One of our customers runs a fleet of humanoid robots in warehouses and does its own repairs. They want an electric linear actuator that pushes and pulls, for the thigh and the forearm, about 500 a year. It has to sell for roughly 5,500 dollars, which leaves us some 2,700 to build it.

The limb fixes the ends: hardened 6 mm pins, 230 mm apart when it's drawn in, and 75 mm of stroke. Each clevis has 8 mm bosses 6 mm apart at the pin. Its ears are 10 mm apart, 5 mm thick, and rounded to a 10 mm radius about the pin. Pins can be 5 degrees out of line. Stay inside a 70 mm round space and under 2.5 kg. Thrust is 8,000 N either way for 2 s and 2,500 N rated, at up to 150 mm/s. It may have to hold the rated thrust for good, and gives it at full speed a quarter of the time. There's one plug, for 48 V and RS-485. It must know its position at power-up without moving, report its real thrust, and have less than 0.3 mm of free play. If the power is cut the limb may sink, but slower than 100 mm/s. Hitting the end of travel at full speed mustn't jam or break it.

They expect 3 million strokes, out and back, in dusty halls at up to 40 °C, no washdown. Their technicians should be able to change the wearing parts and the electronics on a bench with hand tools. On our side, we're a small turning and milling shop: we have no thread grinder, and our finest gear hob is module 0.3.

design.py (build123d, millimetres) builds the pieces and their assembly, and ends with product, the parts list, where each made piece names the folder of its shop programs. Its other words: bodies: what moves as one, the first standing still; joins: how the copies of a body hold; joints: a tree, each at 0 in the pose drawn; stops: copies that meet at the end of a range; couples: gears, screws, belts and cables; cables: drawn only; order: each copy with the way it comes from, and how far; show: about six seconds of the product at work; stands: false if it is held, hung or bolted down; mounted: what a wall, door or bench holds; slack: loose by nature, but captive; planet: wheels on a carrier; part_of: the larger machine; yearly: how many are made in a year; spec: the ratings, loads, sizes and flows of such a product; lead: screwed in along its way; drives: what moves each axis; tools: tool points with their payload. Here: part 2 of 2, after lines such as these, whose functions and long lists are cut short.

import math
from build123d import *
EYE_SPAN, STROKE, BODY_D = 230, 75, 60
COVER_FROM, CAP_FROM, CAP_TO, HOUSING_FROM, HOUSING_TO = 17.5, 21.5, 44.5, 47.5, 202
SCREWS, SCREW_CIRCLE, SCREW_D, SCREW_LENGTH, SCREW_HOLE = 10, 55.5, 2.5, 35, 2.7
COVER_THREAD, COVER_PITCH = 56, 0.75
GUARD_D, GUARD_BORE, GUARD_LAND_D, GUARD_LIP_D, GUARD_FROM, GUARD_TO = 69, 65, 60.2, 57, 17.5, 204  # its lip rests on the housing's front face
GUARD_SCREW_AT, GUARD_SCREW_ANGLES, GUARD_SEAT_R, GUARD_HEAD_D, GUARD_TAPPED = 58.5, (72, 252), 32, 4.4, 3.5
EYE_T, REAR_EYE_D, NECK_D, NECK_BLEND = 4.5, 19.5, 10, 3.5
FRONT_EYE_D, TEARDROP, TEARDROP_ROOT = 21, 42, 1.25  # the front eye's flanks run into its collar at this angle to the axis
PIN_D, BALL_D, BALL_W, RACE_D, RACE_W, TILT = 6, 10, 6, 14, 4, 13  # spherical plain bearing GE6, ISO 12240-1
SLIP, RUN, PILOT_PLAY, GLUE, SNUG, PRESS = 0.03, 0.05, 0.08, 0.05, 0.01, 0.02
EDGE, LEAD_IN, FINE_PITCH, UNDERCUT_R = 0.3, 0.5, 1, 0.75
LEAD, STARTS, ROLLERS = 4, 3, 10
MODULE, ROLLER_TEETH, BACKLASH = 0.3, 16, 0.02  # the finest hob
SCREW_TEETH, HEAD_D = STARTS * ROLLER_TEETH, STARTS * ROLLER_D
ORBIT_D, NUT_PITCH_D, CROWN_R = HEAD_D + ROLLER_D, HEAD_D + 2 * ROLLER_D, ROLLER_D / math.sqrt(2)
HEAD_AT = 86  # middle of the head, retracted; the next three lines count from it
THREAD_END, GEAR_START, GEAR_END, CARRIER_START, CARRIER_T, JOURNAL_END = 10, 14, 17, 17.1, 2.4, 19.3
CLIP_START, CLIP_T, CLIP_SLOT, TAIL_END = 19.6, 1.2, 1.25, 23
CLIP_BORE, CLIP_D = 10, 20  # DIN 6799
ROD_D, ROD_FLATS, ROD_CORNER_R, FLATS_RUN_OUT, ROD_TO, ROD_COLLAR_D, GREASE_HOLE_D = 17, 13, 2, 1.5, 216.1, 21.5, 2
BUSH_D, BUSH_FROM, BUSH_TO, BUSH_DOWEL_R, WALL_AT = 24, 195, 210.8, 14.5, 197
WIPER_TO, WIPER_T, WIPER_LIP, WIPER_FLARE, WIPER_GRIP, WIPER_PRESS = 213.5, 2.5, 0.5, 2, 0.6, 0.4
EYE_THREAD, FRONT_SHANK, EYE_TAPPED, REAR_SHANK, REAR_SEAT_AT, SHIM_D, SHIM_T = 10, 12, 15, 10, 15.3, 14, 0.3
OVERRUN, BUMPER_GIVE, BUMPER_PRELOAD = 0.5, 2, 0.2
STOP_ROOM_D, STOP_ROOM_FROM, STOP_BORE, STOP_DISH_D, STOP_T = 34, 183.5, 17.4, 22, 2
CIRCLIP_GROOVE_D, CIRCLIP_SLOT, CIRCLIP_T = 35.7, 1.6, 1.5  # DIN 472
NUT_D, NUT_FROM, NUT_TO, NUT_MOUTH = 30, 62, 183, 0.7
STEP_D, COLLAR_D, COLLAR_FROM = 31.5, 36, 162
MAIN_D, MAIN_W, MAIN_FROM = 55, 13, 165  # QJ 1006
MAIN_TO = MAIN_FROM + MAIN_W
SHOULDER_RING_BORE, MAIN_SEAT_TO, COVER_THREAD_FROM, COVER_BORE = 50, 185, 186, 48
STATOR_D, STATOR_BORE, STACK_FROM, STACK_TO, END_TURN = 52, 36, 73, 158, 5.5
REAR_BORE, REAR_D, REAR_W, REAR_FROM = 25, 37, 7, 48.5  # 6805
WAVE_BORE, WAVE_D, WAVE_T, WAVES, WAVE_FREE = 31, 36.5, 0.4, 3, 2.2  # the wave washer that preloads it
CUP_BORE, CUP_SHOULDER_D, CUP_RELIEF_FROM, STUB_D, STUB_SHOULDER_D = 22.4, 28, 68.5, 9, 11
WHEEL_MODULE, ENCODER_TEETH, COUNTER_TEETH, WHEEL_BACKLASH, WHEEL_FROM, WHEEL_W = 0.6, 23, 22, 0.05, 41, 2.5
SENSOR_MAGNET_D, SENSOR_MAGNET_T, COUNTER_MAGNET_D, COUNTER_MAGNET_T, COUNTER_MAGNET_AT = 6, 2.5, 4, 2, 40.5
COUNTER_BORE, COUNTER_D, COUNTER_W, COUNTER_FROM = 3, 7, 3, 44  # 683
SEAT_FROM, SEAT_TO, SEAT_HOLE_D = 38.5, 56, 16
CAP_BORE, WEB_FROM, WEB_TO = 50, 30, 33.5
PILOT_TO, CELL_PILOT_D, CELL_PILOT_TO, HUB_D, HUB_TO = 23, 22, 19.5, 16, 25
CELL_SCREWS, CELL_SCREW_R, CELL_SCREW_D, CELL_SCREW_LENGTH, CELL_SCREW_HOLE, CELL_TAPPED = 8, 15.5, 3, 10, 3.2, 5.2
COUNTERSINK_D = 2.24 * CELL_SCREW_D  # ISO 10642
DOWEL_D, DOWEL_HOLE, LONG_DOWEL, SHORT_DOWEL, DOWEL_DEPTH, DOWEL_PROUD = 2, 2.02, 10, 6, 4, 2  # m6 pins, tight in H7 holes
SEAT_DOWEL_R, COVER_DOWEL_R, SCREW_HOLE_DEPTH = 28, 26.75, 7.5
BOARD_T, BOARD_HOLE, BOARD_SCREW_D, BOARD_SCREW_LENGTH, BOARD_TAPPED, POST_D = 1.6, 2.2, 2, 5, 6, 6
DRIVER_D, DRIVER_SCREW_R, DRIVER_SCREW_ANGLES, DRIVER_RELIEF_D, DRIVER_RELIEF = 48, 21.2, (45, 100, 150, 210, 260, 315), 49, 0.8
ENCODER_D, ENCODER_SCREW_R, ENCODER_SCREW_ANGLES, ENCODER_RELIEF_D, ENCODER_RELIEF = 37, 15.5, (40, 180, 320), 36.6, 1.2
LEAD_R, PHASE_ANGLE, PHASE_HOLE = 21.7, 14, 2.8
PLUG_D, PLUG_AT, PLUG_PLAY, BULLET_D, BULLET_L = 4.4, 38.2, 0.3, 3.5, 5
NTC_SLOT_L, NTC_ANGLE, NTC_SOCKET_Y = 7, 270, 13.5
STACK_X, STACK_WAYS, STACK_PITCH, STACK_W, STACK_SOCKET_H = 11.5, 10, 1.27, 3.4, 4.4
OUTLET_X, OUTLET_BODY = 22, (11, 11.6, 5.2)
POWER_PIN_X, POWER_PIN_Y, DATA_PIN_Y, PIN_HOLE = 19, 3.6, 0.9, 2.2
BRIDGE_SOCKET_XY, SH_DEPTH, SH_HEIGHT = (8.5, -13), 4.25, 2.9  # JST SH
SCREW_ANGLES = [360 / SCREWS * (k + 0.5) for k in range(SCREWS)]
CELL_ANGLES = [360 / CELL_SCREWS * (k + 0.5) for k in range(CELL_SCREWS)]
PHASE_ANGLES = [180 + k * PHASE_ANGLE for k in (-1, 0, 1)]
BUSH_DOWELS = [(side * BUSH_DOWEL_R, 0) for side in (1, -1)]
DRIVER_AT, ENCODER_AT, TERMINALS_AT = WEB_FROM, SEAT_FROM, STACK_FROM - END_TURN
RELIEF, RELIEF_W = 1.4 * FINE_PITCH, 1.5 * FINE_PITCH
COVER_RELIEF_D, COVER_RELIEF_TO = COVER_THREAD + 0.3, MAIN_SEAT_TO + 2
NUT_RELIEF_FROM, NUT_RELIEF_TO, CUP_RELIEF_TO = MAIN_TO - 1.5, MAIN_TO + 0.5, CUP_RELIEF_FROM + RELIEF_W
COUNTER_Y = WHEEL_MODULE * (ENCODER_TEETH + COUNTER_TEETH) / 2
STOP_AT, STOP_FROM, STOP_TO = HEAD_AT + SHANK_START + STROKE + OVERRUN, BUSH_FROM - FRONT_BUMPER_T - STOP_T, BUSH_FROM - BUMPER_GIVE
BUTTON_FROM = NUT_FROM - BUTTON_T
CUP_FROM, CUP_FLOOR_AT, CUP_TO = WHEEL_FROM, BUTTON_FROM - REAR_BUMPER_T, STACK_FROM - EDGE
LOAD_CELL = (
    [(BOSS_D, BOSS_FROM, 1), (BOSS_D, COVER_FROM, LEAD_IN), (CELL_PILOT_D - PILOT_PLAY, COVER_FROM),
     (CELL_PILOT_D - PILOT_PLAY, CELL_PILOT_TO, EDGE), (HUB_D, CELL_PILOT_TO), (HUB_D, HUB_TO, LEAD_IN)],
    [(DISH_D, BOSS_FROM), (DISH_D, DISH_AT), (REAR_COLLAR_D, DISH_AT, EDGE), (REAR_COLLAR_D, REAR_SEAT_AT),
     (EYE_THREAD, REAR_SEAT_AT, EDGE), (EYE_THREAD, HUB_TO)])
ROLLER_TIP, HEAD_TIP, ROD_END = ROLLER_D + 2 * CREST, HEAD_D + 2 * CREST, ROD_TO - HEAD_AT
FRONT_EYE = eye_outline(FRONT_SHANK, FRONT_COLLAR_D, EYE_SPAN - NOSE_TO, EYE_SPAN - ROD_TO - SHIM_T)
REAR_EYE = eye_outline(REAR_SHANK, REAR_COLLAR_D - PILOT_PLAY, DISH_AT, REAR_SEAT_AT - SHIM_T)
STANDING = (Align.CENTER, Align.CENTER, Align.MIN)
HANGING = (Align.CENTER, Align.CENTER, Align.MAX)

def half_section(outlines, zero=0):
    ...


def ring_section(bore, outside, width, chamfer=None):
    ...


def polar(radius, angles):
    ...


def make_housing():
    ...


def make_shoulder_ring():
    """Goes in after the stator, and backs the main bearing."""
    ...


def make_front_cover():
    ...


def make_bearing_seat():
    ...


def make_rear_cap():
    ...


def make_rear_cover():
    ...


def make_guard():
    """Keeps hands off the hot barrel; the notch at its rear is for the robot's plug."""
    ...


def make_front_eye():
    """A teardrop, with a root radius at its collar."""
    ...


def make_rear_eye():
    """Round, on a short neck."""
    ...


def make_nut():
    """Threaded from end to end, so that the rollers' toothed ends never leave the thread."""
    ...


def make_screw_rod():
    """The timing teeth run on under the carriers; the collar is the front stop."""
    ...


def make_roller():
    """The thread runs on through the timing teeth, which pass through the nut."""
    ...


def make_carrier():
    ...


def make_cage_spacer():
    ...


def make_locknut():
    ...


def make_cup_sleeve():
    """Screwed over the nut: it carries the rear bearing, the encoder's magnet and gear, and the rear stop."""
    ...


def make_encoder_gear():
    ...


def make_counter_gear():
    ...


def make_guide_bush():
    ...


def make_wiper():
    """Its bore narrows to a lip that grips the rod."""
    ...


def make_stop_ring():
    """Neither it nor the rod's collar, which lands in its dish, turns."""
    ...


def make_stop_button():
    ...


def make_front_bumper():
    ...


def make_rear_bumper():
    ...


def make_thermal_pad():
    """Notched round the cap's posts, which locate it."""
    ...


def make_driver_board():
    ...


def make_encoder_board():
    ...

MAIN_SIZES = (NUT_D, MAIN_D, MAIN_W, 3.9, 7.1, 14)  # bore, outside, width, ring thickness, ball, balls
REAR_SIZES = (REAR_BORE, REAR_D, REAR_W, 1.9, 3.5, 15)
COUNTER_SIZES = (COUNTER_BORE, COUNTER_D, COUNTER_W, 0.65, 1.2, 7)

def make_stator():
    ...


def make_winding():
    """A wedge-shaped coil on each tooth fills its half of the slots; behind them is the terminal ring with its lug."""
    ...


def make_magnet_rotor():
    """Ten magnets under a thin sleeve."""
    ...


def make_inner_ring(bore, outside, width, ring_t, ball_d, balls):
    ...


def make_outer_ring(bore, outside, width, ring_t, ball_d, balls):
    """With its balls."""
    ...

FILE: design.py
def make_wave_washer():
    rise = (REAR_FROM - HOUSING_FROM - WAVE_T) / 2 + 0.1
    angles = range(0, 360, 10)
    rims = [Edge.make_spline([(x, y, rise * math.cos(math.radians(WAVES * (a - 180))) - WAVE_T / 2) for (x, y), a in zip(polar(d / 2, angles), angles)], periodic=True) for d in (WAVE_BORE, WAVE_D)]
    with BuildPart() as part:
        add(Solid.extrude(Face.make_surface_from_curves(*rims), (0, 0, WAVE_T)))
    return part.part


def make_eye_race():
    with BuildPart() as part:
        Cylinder(RACE_D / 2, RACE_W)
        chamfer(part.edges().filter_by(GeomType.CIRCLE), EDGE)
        Sphere((BALL_D + SLIP) / 2, mode=Mode.SUBTRACT)
    return part.part


def make_eye_ball():
    with BuildPart() as part:
        Sphere(BALL_D / 2)
        Box(BALL_D + 1, BALL_D + 1, BALL_W, mode=Mode.INTERSECT)
        Cylinder(PIN_D / 2, BALL_D, mode=Mode.SUBTRACT)
    return part.part


def make_clip():
    with BuildPart() as part:
        revolve(ring_section(CLIP_BORE, CLIP_D, CLIP_T), Axis.Z)
        Box(CLIP_D, 0.85 * CLIP_BORE, CLIP_T, align=(Align.MIN, Align.CENTER, Align.MIN), mode=Mode.SUBTRACT)
    return part.part


def make_circlip():
    band, lug_d, lug_r, gap = 3, 4.4, 14.2, 20  # the gap in degrees, each way
    with BuildPart() as part:
        with BuildSketch():
            Circle(CIRCLIP_GROOVE_D / 2)
            Circle(CIRCLIP_GROOVE_D / 2 - band, mode=Mode.SUBTRACT)
            Polygon((0, 0), *polar(CIRCLIP_GROOVE_D, (-gap, gap)), align=None, mode=Mode.SUBTRACT)
            with Locations(*polar(lug_r, (-gap - 5, gap + 5))):
                Circle(lug_d / 2)
                Circle(lug_d / 4, mode=Mode.SUBTRACT)
        extrude(amount=CIRCLIP_T)
    return part.part


def make_shim():
    with BuildPart() as part:
        revolve(ring_section(EYE_THREAD + 0.1, SHIM_D - 0.1, SHIM_T), Axis.Z)  # D12 and d12
    return part.part


def make_cap_screw(d, length, head_d, key):
    with BuildPart() as part:
        revolve(half_section(([(d, -length, 0.12 * d), (d, 0), (head_d, 0), (head_d, d, 0.1 * d)], [(0, -length), (0, d)])), Axis.Z)
        with BuildSketch(Plane.XY.offset(d)):
            RegularPolygon(key / 2, 6, major_radius=False)
        extrude(amount=-0.55 * d, mode=Mode.SUBTRACT)
    return part.part


def make_countersunk_screw(d, length, key):
    with BuildPart() as part:
        revolve(half_section(([(d, -length, 0.1 * d), (d, (d - COUNTERSINK_D) / 2), (COUNTERSINK_D, 0)], [(0, -length), (0, 0)])), Axis.Z)
        with BuildSketch():
            RegularPolygon(key / 2, 6, major_radius=False)
        extrude(amount=-0.4 * d, mode=Mode.SUBTRACT)
    return part.part


def make_pin(d, length):
    with BuildPart() as part:
        Cylinder(d / 2, length, align=STANDING)
        chamfer(part.edges().filter_by(GeomType.CIRCLE), 0.2)
    return part.part


def make_load_cell():
    """The boss behind the rear cover: its hub takes the eye, its rim the screws."""
    with BuildPart() as part:
        revolve(half_section(LOAD_CELL, COVER_FROM), Axis.Z)
        with Locations(*polar(CELL_SCREW_R, CELL_ANGLES)):
            Cylinder(CELL_SCREW_D / 2, CELL_TAPPED, align=HANGING, mode=Mode.SUBTRACT)
    return part.part


def make_thermistor():
    with BuildPart() as part:
        Box(2.4, 4, 2, align=HANGING)
        fillet(part.edges().filter_by(Axis.Z), 1)
    return part.part


def make_motor_plug():
    """A sleeved post that stands on the terminal ring; its sprung bullet points to the rear."""
    with BuildPart() as part:
        revolve(half_section(([(BULLET_D, -BULLET_L, LEAD_IN), (BULLET_D, 0), (PLUG_D, 0, EDGE), (PLUG_D, TERMINALS_AT - PLUG_AT)],
                              [(0, -BULLET_L), (0, TERMINALS_AT - PLUG_AT)])), Axis.Z)
    return part.part


def make_motor_socket():
    height = PLUG_AT - DRIVER_AT - PLUG_PLAY
    with BuildPart() as part:
        revolve(half_section(([(PLUG_D, 0), (PLUG_D, height)],
                              [(0, 0), (0, height - BULLET_L), (BULLET_D - PRESS, height - BULLET_L), (BULLET_D - PRESS, height, EDGE)])), Axis.Z)
    return part.part


def make_stack_header():
    height = ENCODER_AT - BOARD_T - DRIVER_AT - STACK_SOCKET_H - PLUG_PLAY
    with BuildPart() as part:
        Box(STACK_W, STACK_WAYS * STACK_PITCH + 0.4, height, align=STANDING)
        with GridLocations(STACK_PITCH, STACK_PITCH, 2, STACK_WAYS):
            Box(0.4, 0.4, height + 3, align=STANDING)
    return part.part


def make_stack_socket():
    with BuildPart() as part:
        Box(STACK_W, STACK_WAYS * STACK_PITCH + 0.4, STACK_SOCKET_H, align=STANDING)
        with Locations((0, 0, STACK_SOCKET_H)):
            with GridLocations(STACK_PITCH, STACK_PITCH, 2, STACK_WAYS):
                Box(0.6, 0.6, 3.4, align=HANGING, mode=Mode.SUBTRACT)
    return part.part


def make_outlet_socket():
    """Its mouth faces +x; two corners on one side are cut off as the key."""
    depth, width, height = OUTLET_BODY
    with BuildPart() as part:
        Box(depth, width, height, align=STANDING)
        with BuildSketch(Plane.YZ.offset(depth / 2)) as mouth:
            with Locations((0, height / 2)):
                Rectangle(width - 1.2, height - 1.2)
            chamfer(mouth.vertices().group_by(Axis.X)[0], 1)
        extrude(amount=-6, mode=Mode.SUBTRACT)
        with BuildSketch(Plane.YZ.offset(depth / 2 - 6)):
            for y, d in ((POWER_PIN_Y, 2), (DATA_PIN_Y, 0.8)):
                with Locations((y, height / 2), (-y, height / 2)):
                    Circle(d / 2)
        extrude(amount=5)
    return part.part


def make_sh_socket(ways):
    """Side entry; its mouth faces +x."""
    with BuildPart() as part:
        Box(SH_DEPTH, ways + 2, SH_HEIGHT, align=STANDING)
        with Locations((SH_DEPTH / 2, 0, SH_HEIGHT / 2)):
            Box(6, ways + 1, 1.9, mode=Mode.SUBTRACT)
    return part.part


def make_sh_plug(ways):
    """In the socket's coordinates."""
    with BuildPart() as part:
        with Locations((SH_DEPTH / 2, 0, SH_HEIGHT / 2)):
            Box(3, ways + 1 + 2 * SNUG, 1.9 + 2 * SNUG, align=(Align.MAX, Align.CENTER, Align.CENTER))
            Box(2, ways + 2, 2.6, align=(Align.MIN, Align.CENTER, Align.CENTER))
    return part.part


FORWARD, BACK, UP, DOWN = [-1, 0, 0], [1, 0, 0], [0, 0, 1], [0, 0, -1]


def at(station, turn=0):
    return Plane(origin=(EYE_SPAN / 2 - station, 0, GUARD_D / 2), x_dir=UP, z_dir=FORWARD).location * Rot(0, 0, turn)


def rearward(station):
    return at(station) * Rot(180, 0, 0)


def point(place, *xyz):
    return list((place * Pos(*xyz)).position)


def way(place, *xyz):
    return list((place * Pos(*xyz)).position - place.position)


# Each roller stands as the first would after rolling there, so that threads and teeth mesh
ROLLER_PLACES = [at(HEAD_AT, 360 / ROLLERS * k) * Pos(ORBIT_D / 2, 0) * Rot(0, 0, STARTS * 360 / ROLLERS * k) for k in range(ROLLERS)]
EYE_PLACES = [at(station) * Rot(0, 90, 0) for station in (0, EYE_SPAN)]
DRIVER_TOP, ENCODER_TOP = rearward(DRIVER_AT - BOARD_T), rearward(ENCODER_AT - BOARD_T)
BRIDGE_SOCKET = DRIVER_TOP * Pos(*BRIDGE_SOCKET_XY) * Rot(0, 0, 180)
NTC_SOCKET = ENCODER_TOP * Pos(0, NTC_SOCKET_Y) * Rot(0, 0, 90)


def on_counter(station):
    return at(station, 90) * Pos(COUNTER_Y, 0)


if __name__ == "__main__":
    roller, carrier, shim = make_roller(), make_carrier(), make_shim()
    race, ball, short_dowel = make_eye_race(), make_eye_ball(), make_pin(DOWEL_D, SHORT_DOWEL)
    motor_plug, motor_socket = make_motor_plug(), make_motor_socket()
    cover_screw = make_cap_screw(SCREW_D, SCREW_LENGTH, 4.5, 2)
    board_screw = make_cap_screw(BOARD_SCREW_D, BOARD_SCREW_LENGTH, 3.8, 1.5)
    cell_screw = make_countersunk_screw(CELL_SCREW_D, CELL_SCREW_LENGTH, 2)
    assembly = Compound(children=[
        at(HOUSING_FROM) * make_housing(),  # Housing-1
        at(COLLAR_FROM) * make_shoulder_ring(),  # Shoulder ring-1
        at(MAIN_TO) * make_front_cover(),  # Front cover-1
        at(SEAT_FROM) * make_bearing_seat(),  # Bearing seat-1
        at(CAP_FROM) * make_rear_cap(),  # Rear cap-1
        at(COVER_FROM) * make_rear_cover(),  # Rear cover-1
        *[rearward(COVER_FROM) * Pos(*xy) * cover_screw for xy in polar(SCREW_CIRCLE / 2, SCREW_ANGLES)],  # Cover screw
        at(COVER_FROM) * make_load_cell(),  # Load cell-1
        *[at(PILOT_TO) * Pos(*xy) * cell_screw for xy in polar(CELL_SCREW_R, CELL_ANGLES)],  # Cell screw
        at(0) * make_rear_eye(),  # Rear eye-1
        rearward(EYE_SPAN) * make_front_eye(),  # Front eye-1
        at(REAR_SEAT_AT - SHIM_T) * shim,  # Rear shim-1
        at(ROD_TO) * shim,  # Front shim-1
        *[place * race for place in EYE_PLACES],  # Eye race
        *[place * ball for place in EYE_PLACES],  # Eye ball
        at(HEAD_AT) * make_nut(),  # Nut-1
        at(HEAD_AT) * make_screw_rod(),  # Screw rod-1
        *[place * roller for place in ROLLER_PLACES],  # Roller
        rearward(HEAD_AT - CARRIER_START) * carrier,  # Carrier-1
        at(HEAD_AT + CARRIER_START) * carrier,  # Carrier-2
        rearward(HEAD_AT - CLIP_START - CLIP_SLOT + CLIP_T) * make_clip(),  # Clip-1
        at(HEAD_AT + CLIP_START) * make_cage_spacer(),  # Cage spacer-1
        at(STACK_FROM) * make_stator(),  # Stator-1
        at(STACK_FROM) * make_winding(),  # Winding-1
        at(STACK_FROM) * make_magnet_rotor(),  # Magnet rotor-1
        at(MAIN_FROM) * make_inner_ring(*MAIN_SIZES),  # Main inner ring-1
        at(MAIN_FROM) * make_outer_ring(*MAIN_SIZES),  # Main outer ring-1
        at(MAIN_TO) * make_locknut(),  # Locknut-1
        at(CUP_FROM) * make_cup_sleeve(),  # Cup sleeve-1
        at(CUP_FROM) * make_pin(SENSOR_MAGNET_D, SENSOR_MAGNET_T),  # Encoder magnet-1
        at(WHEEL_FROM, 90) * make_encoder_gear(),  # Encoder gear-1
        on_counter(WHEEL_FROM) * make_counter_gear(),  # Counter gear-1
        on_counter(COUNTER_MAGNET_AT) * make_pin(COUNTER_MAGNET_D, COUNTER_MAGNET_T),  # Counter magnet-1
        on_counter(COUNTER_FROM) * make_inner_ring(*COUNTER_SIZES),  # Counter inner ring-1
        on_counter(COUNTER_FROM) * make_outer_ring(*COUNTER_SIZES),  # Counter outer ring-1
        at(CUP_FLOOR_AT) * make_rear_bumper(),  # Rear bumper-1
        at(BUTTON_FROM) * make_stop_button(),  # Stop button-1
        at(REAR_FROM) * make_inner_ring(*REAR_SIZES),  # Rear inner ring-1
        at(REAR_FROM) * make_outer_ring(*REAR_SIZES),  # Rear outer ring-1
        at((HOUSING_FROM + REAR_FROM) / 2) * make_wave_washer(),  # Wave washer-1
        at(BUSH_FROM) * make_guide_bush(),  # Guide bush-1
        at(WIPER_TO - WIPER_T) * make_wiper(),  # Wiper-1
        at(STOP_FROM + STOP_T) * make_front_bumper(),  # Front bumper-1
        at(STOP_FROM) * make_stop_ring(),  # Stop ring-1
        at(STOP_FROM - CIRCLIP_SLOT) * make_circlip(),  # Circlip-1
        at((CAP_TO + HOUSING_FROM - LONG_DOWEL) / 2) * Pos(SEAT_DOWEL_R, 0) * make_pin(DOWEL_D, LONG_DOWEL),  # Long dowel-1
        *[at(BUSH_FROM) * Pos(*xy) * short_dowel for xy in BUSH_DOWELS],  # Short dowel
        at(CAP_FROM - DOWEL_PROUD) * Pos(-COVER_DOWEL_R, 0) * short_dowel,  # Short dowel-3
        rearward(ENCODER_AT) * make_encoder_board(),  # Encoder board-1
        rearward(DRIVER_AT) * make_driver_board(),  # Driver board-1
        rearward(WEB_FROM + DRIVER_RELIEF) * make_thermal_pad(),  # Thermal pad-1
        *[ENCODER_TOP * Pos(*xy) * board_screw for xy in polar(ENCODER_SCREW_R, ENCODER_SCREW_ANGLES)],  # Board screw
        *[DRIVER_TOP * Pos(*xy) * board_screw for xy in polar(DRIVER_SCREW_R, DRIVER_SCREW_ANGLES)],  # Board screw
        at(GUARD_FROM) * make_guard(),  # Guard-1
        *[at(GUARD_SCREW_AT, angle) * Pos(GUARD_SEAT_R, 0) * Rot(0, 90, 0) * board_screw for angle in GUARD_SCREW_ANGLES],  # Board screw
        DRIVER_TOP * Pos(OUTLET_X, 0) * make_outlet_socket(),  # Outlet socket-1
        *[at(DRIVER_AT) * Pos(*xy) * motor_socket for xy in polar(LEAD_R, PHASE_ANGLES)],  # Motor socket
        *[at(PLUG_AT) * Pos(*xy) * motor_plug for xy in polar(LEAD_R, PHASE_ANGLES)],  # Motor plug
        at(DRIVER_AT) * Pos(STACK_X, 0) * make_stack_header(),  # Stack header-1
        ENCODER_TOP * Pos(STACK_X, 0) * make_stack_socket(),  # Stack socket-1
        at(TERMINALS_AT, NTC_ANGLE) * Pos(LEAD_R, 0) * make_thermistor(),  # Thermistor-1
        NTC_SOCKET * make_sh_socket(2),  # Thermistor socket-1
        NTC_SOCKET * make_sh_plug(2),  # Thermistor plug-1
        BRIDGE_SOCKET * make_sh_socket(4),  # Bridge socket-1
        BRIDGE_SOCKET * make_sh_plug(4),  # Bridge plug-1
    ])


def made(name, material, finish, **more):
    return {name: {"folder": name.lower().replace(" ", "_"), "material": material, "finish": finish, **more}}


def bought(name, what, finish, grams, **more):
    return {name: {"bought": what, "finish": finish, "grams": grams, **more}}


def fine_thread(male, d, start, end, pitch=FINE_PITCH, x=0, y=0):
    return {"male": male, "d": d, "pitch": pitch, "from": [x, y, start], "to": [x, y, end]}


def eye_thread(outline):
    (_, collar_to), (_, tip, _) = outline[0][-2:]
    return [fine_thread(True, EYE_THREAD, collar_to + 2 * UNDERCUT_R, tip)]


def copies(name, first, last):
    return [f"{name}-{k}" for k in range(first, last + 1)]


def put(names, side, travel, **more):
    return {"put": [names] if isinstance(names, str) else names, "from": side, "travel": travel, **more}


BLACK = "black anodised"
MOTOR = "frameless brushless motor 52 x 85, 12 slots 10 poles, class H, 48 V, 0.2 Nm/A rms, 0.29 ohm, 12.5 A rms rated at half duty, 40 A rms for 2 s"
MAIN_BEARING = "four-point contact ball bearing QJ1006 30x55x13, C2 clearance"
REAR_BEARING = "deep groove ball bearing 6805-2RS 25x37x7"
COUNTER_BEARING = "deep groove ball bearing 683-ZZ 3x7x3"
EYE_BEARING = "spherical plain bearing GE6 6x14x6"  # hardened; 17 kN standing, 3.4 kN swinging
SHIM = f"precision shim ring {EYE_THREAD} x {SHIM_D} x {SHIM_T}"
# The motor's 2.5 and 8 N m give these thrusts down to a screw efficiency of 64 %. Holding the rated thrust takes 1.6 N m and 28 W,
# which the bare barrel should shed for good at 45 K; with the guard on, the rise is to be tested. Rated thrust at full speed is for a quarter of the time, the peak for 2 s at low speed;
# the controller derates by the thermistor and by the work that the screw has done.
RATED, PEAK, SPEED = 2500, 8000, 150  # N, N, mm/s
GUIDED = point(at((BUSH_FROM + BUSH_TO) / 2), 0, 0, 0)
CELL_R = (HUB_D + CELL_PILOT_D) / 4
SH_LEAD = (SH_DEPTH / 2 + 2, 0, SH_HEIGHT / 2)

product = {
    "name": "Linear robot actuator with inverted planetary roller screw, 75 mm stroke",
    "yearly": 500,
    "pieces": {
        **made("Housing", "aluminium 6061-T6", BLACK, threads=[fine_thread(False, COVER_THREAD, COVER_RELIEF_TO - HOUSING_FROM, HOUSING_TO - HOUSING_FROM, COVER_PITCH)]),
        **made("Shoulder ring", "aluminium 7075-T6", "aluminium"),
        **made("Front cover", "aluminium 7075-T6", BLACK, threads=[fine_thread(True, COVER_THREAD, COVER_THREAD_FROM - MAIN_TO, HOUSING_TO - MAIN_TO, COVER_PITCH)]),
        **made("Bearing seat", "aluminium 6061-T6", BLACK),
        **made("Rear cap", "aluminium 6061-T6", BLACK),
        **made("Rear cover", "aluminium 7075-T6", BLACK),
        **made("Rear eye", "alloy steel 42CrMo4", "blackened steel", threads=eye_thread(REAR_EYE)),
        **made("Front eye", "alloy steel 42CrMo4", "blackened steel", threads=eye_thread(FRONT_EYE)),
        **made("Nut", "bearing steel 100Cr6", "steel", threads=[fine_thread(True, NUT_D, NUT_RELIEF_TO - HEAD_AT, NUT_TO - HEAD_AT),
                                                                fine_thread(True, NUT_D, NUT_FROM - HEAD_AT, CUP_RELIEF_FROM - HEAD_AT)]),
        **made("Screw rod", "bearing steel 100Cr6", "chrome", threads=[fine_thread(False, EYE_THREAD, ROD_END - EYE_TAPPED, ROD_END)]),
        **made("Roller", "bearing steel 100Cr6", "steel"),
        **made("Carrier", "bearing steel 100Cr6", "steel"),
        **made("Cage spacer", "PA6", "white plastic"),
        **made("Locknut", "alloy steel 42CrMo4", "blackened steel", threads=[fine_thread(False, NUT_D, 0, NUT_TO - MAIN_TO)]),
        **made("Cup sleeve", "aluminium 7075-T6", "aluminium", threads=[fine_thread(False, NUT_D, NUT_FROM + RELIEF_W - CUP_FROM, CUP_RELIEF_FROM + LEAD_IN - CUP_FROM)]),
        **made("Encoder gear", "brass C360", "brass"),
        **made("Counter gear", "stainless steel 303", "stainless steel"),
        **made("Stop ring", "alloy steel 42CrMo4", "blackened steel"),
        **made("Stop button", "bearing steel 100Cr6", "steel"),
        **made("Guide bush", "phosphor bronze", "bronze"),
        **made("Wiper", "rubber NBR", "black rubber"),
        **made("Guard", "PA6", "black plastic"),
        **made("Front bumper", "TPU", "red plastic"),
        **made("Rear bumper", "TPU", "red plastic"),
        **made("Thermal pad", "silicone", "light blue plastic"),
        **made("Driver board", "FR4", "green plastic"),
        **made("Encoder board", "FR4", "green plastic"),
        **bought("Stator", MOTOR, "steel", 390),
        **bought("Winding", MOTOR, "copper", 225),  # 250 mm2 of copper in the slots
        **bought("Magnet rotor", MOTOR, "stainless steel", 145),
        **bought("Main inner ring", MAIN_BEARING, "steel", 38),
        **bought("Main outer ring", MAIN_BEARING, "steel", 87),
        **bought("Eye race", EYE_BEARING, "blackened steel", 2.5, material="bearing steel 100Cr6"),
        **bought("Eye ball", EYE_BEARING, "blackened steel", 1.5, material="bearing steel 100Cr6"),
        **bought("Rear inner ring", REAR_BEARING, "steel", 8),
        **bought("Rear outer ring", REAR_BEARING, "steel", 14),
        **bought("Counter inner ring", COUNTER_BEARING, "steel", 0.15),
        **bought("Counter outer ring", COUNTER_BEARING, "steel", 0.3),
        **bought("Wave washer", f"wave spring washer {WAVE_BORE} x {WAVE_D} x {WAVE_T} for a {REAR_D} mm bearing, {WAVES} waves, {WAVE_FREE} mm free, 37 N/mm", "steel", 0.9,
                 material="spring steel", flexible=True),
        **bought("Circlip", f"circlip for a bore DIN 472 {STOP_ROOM_D} x {CIRCLIP_T}", "blackened steel", 3.5, material="spring steel", flexible=True),
        **bought("Rear shim", SHIM, "steel", 0.2),
        **bought("Front shim", SHIM, "steel", 0.2),
        "Clip": {"bought": f"DIN6799 {CLIP_BORE}"},
        "Cover screw": {"bought": f"ISO4762 M{SCREW_D}x{SCREW_LENGTH}", "finish": "blackened steel"},
        "Cell screw": {"bought": f"ISO10642 M{CELL_SCREW_D}x{CELL_SCREW_LENGTH}"},
        "Board screw": {"bought": f"ISO4762 M{BOARD_SCREW_D}x{BOARD_SCREW_LENGTH}"},
        "Long dowel": {"bought": f"ISO2338 {DOWEL_D}x{LONG_DOWEL}"},
        "Short dowel": {"bought": f"ISO2338 {DOWEL_D}x{SHORT_DOWEL}"},
        "Encoder magnet": {"bought": f"MAGNET {SENSOR_MAGNET_D}x{SENSOR_MAGNET_T}"},  # magnetised across, as is the next
        "Counter magnet": {"bought": f"MAGNET {COUNTER_MAGNET_D}x{COUNTER_MAGNET_T}"},
        **bought("Thermistor", "NTC thermistor 10k, potted bead", "black plastic", 0.1),
        **bought("Load cell", "tension and compression load cell 38 mm, 10 kN, safe to 15 kN, 1.5 mV/V, 1000 ohm, calibrated, with screened lead", "blackened steel", 52,
                 material="stainless steel 420", threads=[fine_thread(False, EYE_THREAD, REAR_SEAT_AT - COVER_FROM, HUB_TO - COVER_FROM),
                                                          *[fine_thread(False, CELL_SCREW_D, 0, -CELL_TAPPED, 0.5, *xy) for xy in polar(CELL_SCREW_R, CELL_ANGLES)]]),
        **bought("Outlet socket", "keyed socket, 2 power + 2 data poles, 100 V 35 A peak, right angle", "black plastic", 2.5),
        **bought("Motor socket", "sleeved board socket for a 3.5 mm bullet contact, 30 A, 70 A peak", "yellow plastic", 0.6),
        **bought("Motor plug", "3.5 mm bullet contact on a sleeved solder post, 30 A, 70 A peak", "yellow plastic", 2.2),
        **bought("Stack header", "board stacking header 2 x 10, 1.27 mm", "black plastic", 0.6),
        **bought("Stack socket", "board stacking socket 2 x 10, 1.27 mm", "black plastic", 0.4),
        **bought("Thermistor socket", "JST SH socket SM02B-SRSS-TB", "white plastic", 0.1),
        **bought("Thermistor plug", "JST SH plug SHR-02V-S", "white plastic", 0.1),
        **bought("Bridge socket", "JST SH socket SM04B-SRSS-TB", "white plastic", 0.1),
        **bought("Bridge plug", "JST SH plug SHR-04V-S", "white plastic", 0.1),
    },
    "bodies": {
        "body": ["Housing-1"],
        "rotor": ["Nut-1", "Magnet rotor-1", "Main inner ring-1", "Locknut-1", "Cup sleeve-1", "Encoder magnet-1", "Encoder gear-1",
                  "Rear bumper-1", "Stop button-1", "Rear inner ring-1"],
        "counter": ["Counter gear-1", "Counter magnet-1", "Counter inner ring-1"],
        "rod": ["Screw rod-1", "Clip-1", "Cage spacer-1", "Front shim-1", "Front eye-1", "Eye race-2"],
        "carriers": copies("Carrier", 1, 2),
        **{f"roller {k}": [f"Roller-{k}"] for k in range(1, ROLLERS + 1)},
        "rear ball": ["Eye ball-1"],
        "front ball": ["Eye ball-2"],
    },
    # All threads but the front cover's and the front eye's, which are opened for service, also get threadlocker; it is not listed as a join
    "joins": [
        ["Stator-1", "Housing-1", "glue"], ["Thermistor-1", "Winding-1", "glue"], ["Magnet rotor-1", "Nut-1", "glue"],
        ["Main inner ring-1", "Nut-1", "press"], ["Rear inner ring-1", "Cup sleeve-1", "press"],
        ["Encoder magnet-1", "Cup sleeve-1", "glue"], ["Encoder gear-1", "Cup sleeve-1", "press"], ["Encoder gear-1", "Cup sleeve-1", "glue"],
        ["Counter magnet-1", "Counter gear-1", "glue"], ["Counter inner ring-1", "Counter gear-1", "glue"], ["Counter outer ring-1", "Bearing seat-1", "glue"],
        ["Cage spacer-1", "Screw rod-1", "snap"], ["Circlip-1", "Front cover-1", "snap"],
        ["Wiper-1", "Front cover-1", "press"], *[[dowel, "Front cover-1", "press"] for dowel in copies("Short dowel", 1, 2)],
        ["Long dowel-1", "Bearing seat-1", "press"], ["Short dowel-3", "Rear cap-1", "press"],
        ["Eye race-1", "Rear eye-1", "press"], ["Eye race-2", "Front eye-1", "press"],
        *[[plug, "Winding-1", "solder"] for plug in copies("Motor plug", 1, 3)],
        *[[name, "Driver board-1", "solder"] for name in ("Outlet socket-1", *copies("Motor socket", 1, 3), "Stack header-1", "Bridge socket-1")],
        *[[f"{name}-1", "Encoder board-1", "solder"] for name in ("Stack socket", "Thermistor socket")],
        ["Thermistor plug-1", "Thermistor socket-1", "press"], ["Bridge plug-1", "Bridge socket-1", "press"],  # friction locks that a hand undoes
    ],
    "joints": [
        {"name": "stroke", "type": "slide", "on": "body", "moves": "rod", "at": GUIDED, "axis": FORWARD, "range": [-OVERRUN, STROKE + OVERRUN]},
        {"name": "rotor", "type": "hinge", "on": "body", "moves": "rotor", "at": point(at(MAIN_FROM + MAIN_W / 2), 0, 0, 0), "axis": FORWARD},
        {"name": "counter", "type": "hinge", "on": "body", "moves": "counter", "at": point(on_counter(COUNTER_FROM + COUNTER_W / 2), 0, 0, 0), "axis": FORWARD},
        {"name": "carriers", "type": "hinge", "on": "rod", "moves": "carriers", "at": point(at(HEAD_AT), 0, 0, 0), "axis": FORWARD},
        *[{"name": f"roller {k}", "type": "hinge", "on": "carriers", "moves": f"roller {k}", "at": point(place, 0, 0, 0), "axis": FORWARD} for k, place in enumerate(ROLLER_PLACES, 1)],
        *[{"name": f"{end} eye", "type": "ball", "on": on, "moves": f"{end} ball", "at": point(place, 0, 0, 0), "axis": UP, "range": [-TILT, TILT], "slack": True}
          for end, on, place in zip(("rear", "front"), ("body", "rod"), EYE_PLACES)],
    ],
    "stops": [{"joint": "stroke", "at": -OVERRUN, "between": ["Screw rod-1", "Stop button-1"]},
              {"joint": "stroke", "at": STROKE + OVERRUN, "between": ["Screw rod-1", "Stop ring-1"]}],
    "couples": [
        {"follows": "rotor", "drive": "stroke", "ratio": -360 / LEAD, "starts": STARTS, "between": ["Nut-1", "Roller-1"]},
        {"follows": "counter", "drive": "rotor", "ratio": -ENCODER_TEETH / COUNTER_TEETH, "between": ["Counter gear-1", "Encoder gear-1"]},
        {"follows": "carriers", "drive": "rotor", "ratio": NUT_PITCH_D / (NUT_PITCH_D + HEAD_D), "planet": True, "between": ["Roller-1", "Nut-1"]},
        *[{"follows": f"roller {k}", "drive": "carriers", "ratio": SCREW_TEETH / ROLLER_TEETH, "between": [f"Roller-{k}", "Screw rod-1"]} for k in range(1, ROLLERS + 1)],
    ],
    "drives": [{"joint": "stroke", "by": ["Stator-1", "Magnet rotor-1"], "rated": RATED, "peak": PEAK, "speed": SPEED, "brake": False}],
    "tools": [{"on": "Front eye-1", "at": point(at(EYE_SPAN), 0, 0, 0), "payload_kg": 255}],
    # Rails: 48 V, 14 A rated and 32 A for a moment, from the robot, which fuses it, through the outlet socket to the driver board's bridge;
    #   12 V 0.3 A from the driver board's step-down converter, for the gate driver and, through the stack header, the encoder board;
    #   3.3 V 0.1 A from the encoder board's regulator, for controller, angle chips, transceiver, amplifier and load cell; the bus watchdog has its own.
    # Motor: 40 A rms, 57 A at the crest, from six 100 V MOSFETs on the driver board through three bullet contacts on the terminal ring; no cable.
    # Encoder: two angle chips under the encoder board face the magnets of rotor and counter gear; no cable.
    # Thermistor: one pair to the encoder board. Load cell: four screened cores to the driver board, and on through the stack header.
    # RS-485 comes in at the outlet socket. There is no friction brake, fan or stop button: the robot's stop circuit cuts the 48 V.
    # While the line is on, the robot takes back the braking energy. When the bus leaves 38 to 56 V, the watchdog shorts the motor through
    #   the three low MOSFETs: the energy goes into the winding, and a load, whose fall keeps the gate driver alive, sinks at 60 mm/s at most.
    "cables": [
        {"d": 0.9, "finish": "white plastic", "through": [
            ["body", point(at(TERMINALS_AT - 2, NTC_ANGLE), LEAD_R, 0, 0), BACK],
            ["body", point(at(SEAT_FROM + 2.7, NTC_ANGLE), LEAD_R, 0, 0), BACK],
            ["body", point(NTC_SOCKET, *SH_LEAD), way(NTC_SOCKET, -1, 0, 0)]]},
        {"d": 1, "finish": "grey plastic", "through": [
            ["body", point(BRIDGE_SOCKET, *SH_LEAD), way(BRIDGE_SOCKET, 1, 0, 0)],
            ["body", point(rearward(PILOT_TO + 1), *polar(CELL_R, [250])[0], 0), way(DRIVER_TOP, -0.9, 0.35, 0.4)],
            ["body", point(rearward(CAP_FROM), *polar(CELL_R, [205])[0], 0), way(DRIVER_TOP, -0.42, 0.9, 0.1)],
            ["body", point(rearward(CAP_FROM), *polar(CELL_R, [155])[0], 0), way(DRIVER_TOP, 0.42, 0.9, 0)],
            ["body", point(rearward(CELL_PILOT_TO), *polar(CELL_R, [115])[0], 0), way(DRIVER_TOP, 0.9, 0.42, 0.7)]]},
    ],
    "order": [
        {"group": "screw", "steps": [
            {"put": ["Screw rod-1"]},
            put("Carrier-2", BACK, 50),
            # A fixture holds the rollers until the carriers close on them
            *[put(f"Roller-{k + 1}", way(at(HEAD_AT, 360 / ROLLERS * k), 1, 0, 0), 15, aside={"Carrier-2": [-CARRIER_T - 0.2, 0, 0]}) for k in range(ROLLERS)],
            put("Carrier-1", BACK, 15),
            put(["Clip-1", "Cage spacer-1"], DOWN, 25)]},
        {"group": "cup", "steps": [
            {"put": ["Cup sleeve-1"]}, put(["Encoder gear-1", "Encoder magnet-1"], BACK, 10), put("Rear bumper-1", FORWARD, 25), put("Stop button-1", FORWARD, 20)]},
        {"group": "nose", "steps": [
            {"put": ["Front cover-1"]}, put("Wiper-1", BACK, 40), put(copies("Short dowel", 1, 2), BACK, 25), put("Guide bush-1", BACK, 35),
            put("Front bumper-1", BACK, 20), put("Stop ring-1", BACK, 20), put("Circlip-1", BACK, 15)]},
        {"group": "drive", "steps": [
            {"put": ["Nut-1"]},
            put(["Main inner ring-1", "Main outer ring-1"], FORWARD, 25),
            put("Locknut-1", FORWARD, 15),  # the nut is held in a collet by its magnet seat
            {"put": ["@screw"], "path": [[11 * LEAD, 0, 0], [160, 0, 0]], "lead": LEAD, "at": point(at(HEAD_AT), 0, 0, 0)},
            put("Magnet rotor-1", BACK, 105),
            put("@cup", BACK, 20)]},
        {"group": "stator", "steps": [
            {"put": ["Stator-1", "Winding-1"]},
            # The thermistor's plug comes on its lead, as the load cell's does, and is listed where it is mated
            put([*copies("Motor plug", 1, 3), "Thermistor-1"], BACK, 10)]},
        {"group": "seat", "steps": [{"put": ["Bearing seat-1"]}, put("Long dowel-1", BACK, 15), put("Wave washer-1", FORWARD, 15)]},
        {"group": "counter", "steps": [
            {"put": ["Counter gear-1"]}, put("Counter magnet-1", BACK, 10), put(["Counter inner ring-1", "Counter outer ring-1"], FORWARD, 10)]},
        {"group": "encoder", "steps": [{"put": ["Encoder board-1"]}, put(["Stack socket-1", "Thermistor socket-1"], BACK, 10)]},
        {"group": "cap", "steps": [{"put": ["Rear cap-1"]}, put(["Short dowel-3", "Thermal pad-1"], BACK, 15)]},
        {"group": "driver", "steps": [
            {"put": ["Driver board-1"]}, put(["Outlet socket-1", "Bridge socket-1"], BACK, 10), put([*copies("Motor socket", 1, 3), "Stack header-1"], FORWARD, 10)]},

        {"group": "load cell", "steps": [{"put": ["Load cell-1"]}, put("Rear cover-1", FORWARD, 15), put(copies("Cell screw", 1, CELL_SCREWS), FORWARD, 15)]},
        {"group": "rear eye", "steps": [{"put": ["Rear eye-1"]}, put(["Eye race-1", "Eye ball-1"], UP, 15)]},
        {"group": "front eye", "steps": [{"put": ["Front eye-1"]}, put(["Eye race-2", "Eye ball-2"], UP, 15)]},
        {"put": ["Housing-1"]},
        put("@stator", FORWARD, 175),
        put("Shoulder ring-1", FORWARD, 45),
        put("@drive", FORWARD, 165),  # a mandrel on the cup's journal draws it in, and the cup's rim keeps the magnets off the teeth
        put(["Rear inner ring-1", "Rear outer ring-1"], BACK, 20),  # a tube backs the nut's front end, so no force passes the balls
        put("@seat", BACK, 30),
        put("@nose", FORWARD, 45),  # its last turns screw the cover home, and the rod turns with it
        put("@counter", BACK, 20),
        put("@encoder", BACK, 15),
        put(copies("Board screw", 1, 3), BACK, 15),
        put("Thermistor plug-1", way(NTC_SOCKET, 1, 0, 0), 20),
        put("@cap", BACK, 20),
        put("@driver", BACK, 25),
        put(copies("Board screw", 4, 9), BACK, 20),
        {"put": ["Bridge plug-1"], "path": [way(BRIDGE_SOCKET, 3.2, 0, 0), [15, 0, 0]]},
        put("@load cell", BACK, 15),
        put(copies("Cover screw", 1, SCREWS), BACK, 45),
        put("Rear shim-1", BACK, 10),
        put("@rear eye", BACK, 20),
        put("Front shim-1", FORWARD, 10),
        put("@front eye", FORWARD, 20),
        put("Guard-1", FORWARD, 225),
        *[put(f"Board screw-{k}", way(at(GUARD_SCREW_AT, angle), 1, 0, 0), 10) for k, angle in enumerate(GUARD_SCREW_ANGLES, 10)],
    ],
    "show": [{"move": {"stroke": STROKE}, "seconds": 2}, {"move": {"stroke": 25}, "seconds": 1.2},
             {"move": {"stroke": 55}, "seconds": 1}, {"move": {"stroke": 0}, "seconds": 1.8}],
    "stands": False,
    "mounted": ["Rear eye-1"],  # the robot's pins hold both balls, and the body can roll on them
    "part_of": "humanoid robot",
    "spec": {
        "size": [EYE_SPAN + (FRONT_EYE_D + REAR_EYE_D) / 2, GUARD_D, GUARD_D],
        "grams": 2200,
        "volts": 48,
        "loads": [{"on": "Front eye-1", "newtons": PEAK, "way": side, "at": point(at(EYE_SPAN), 0, 0, 0)} for side in (FORWARD, BACK)],
    },
}
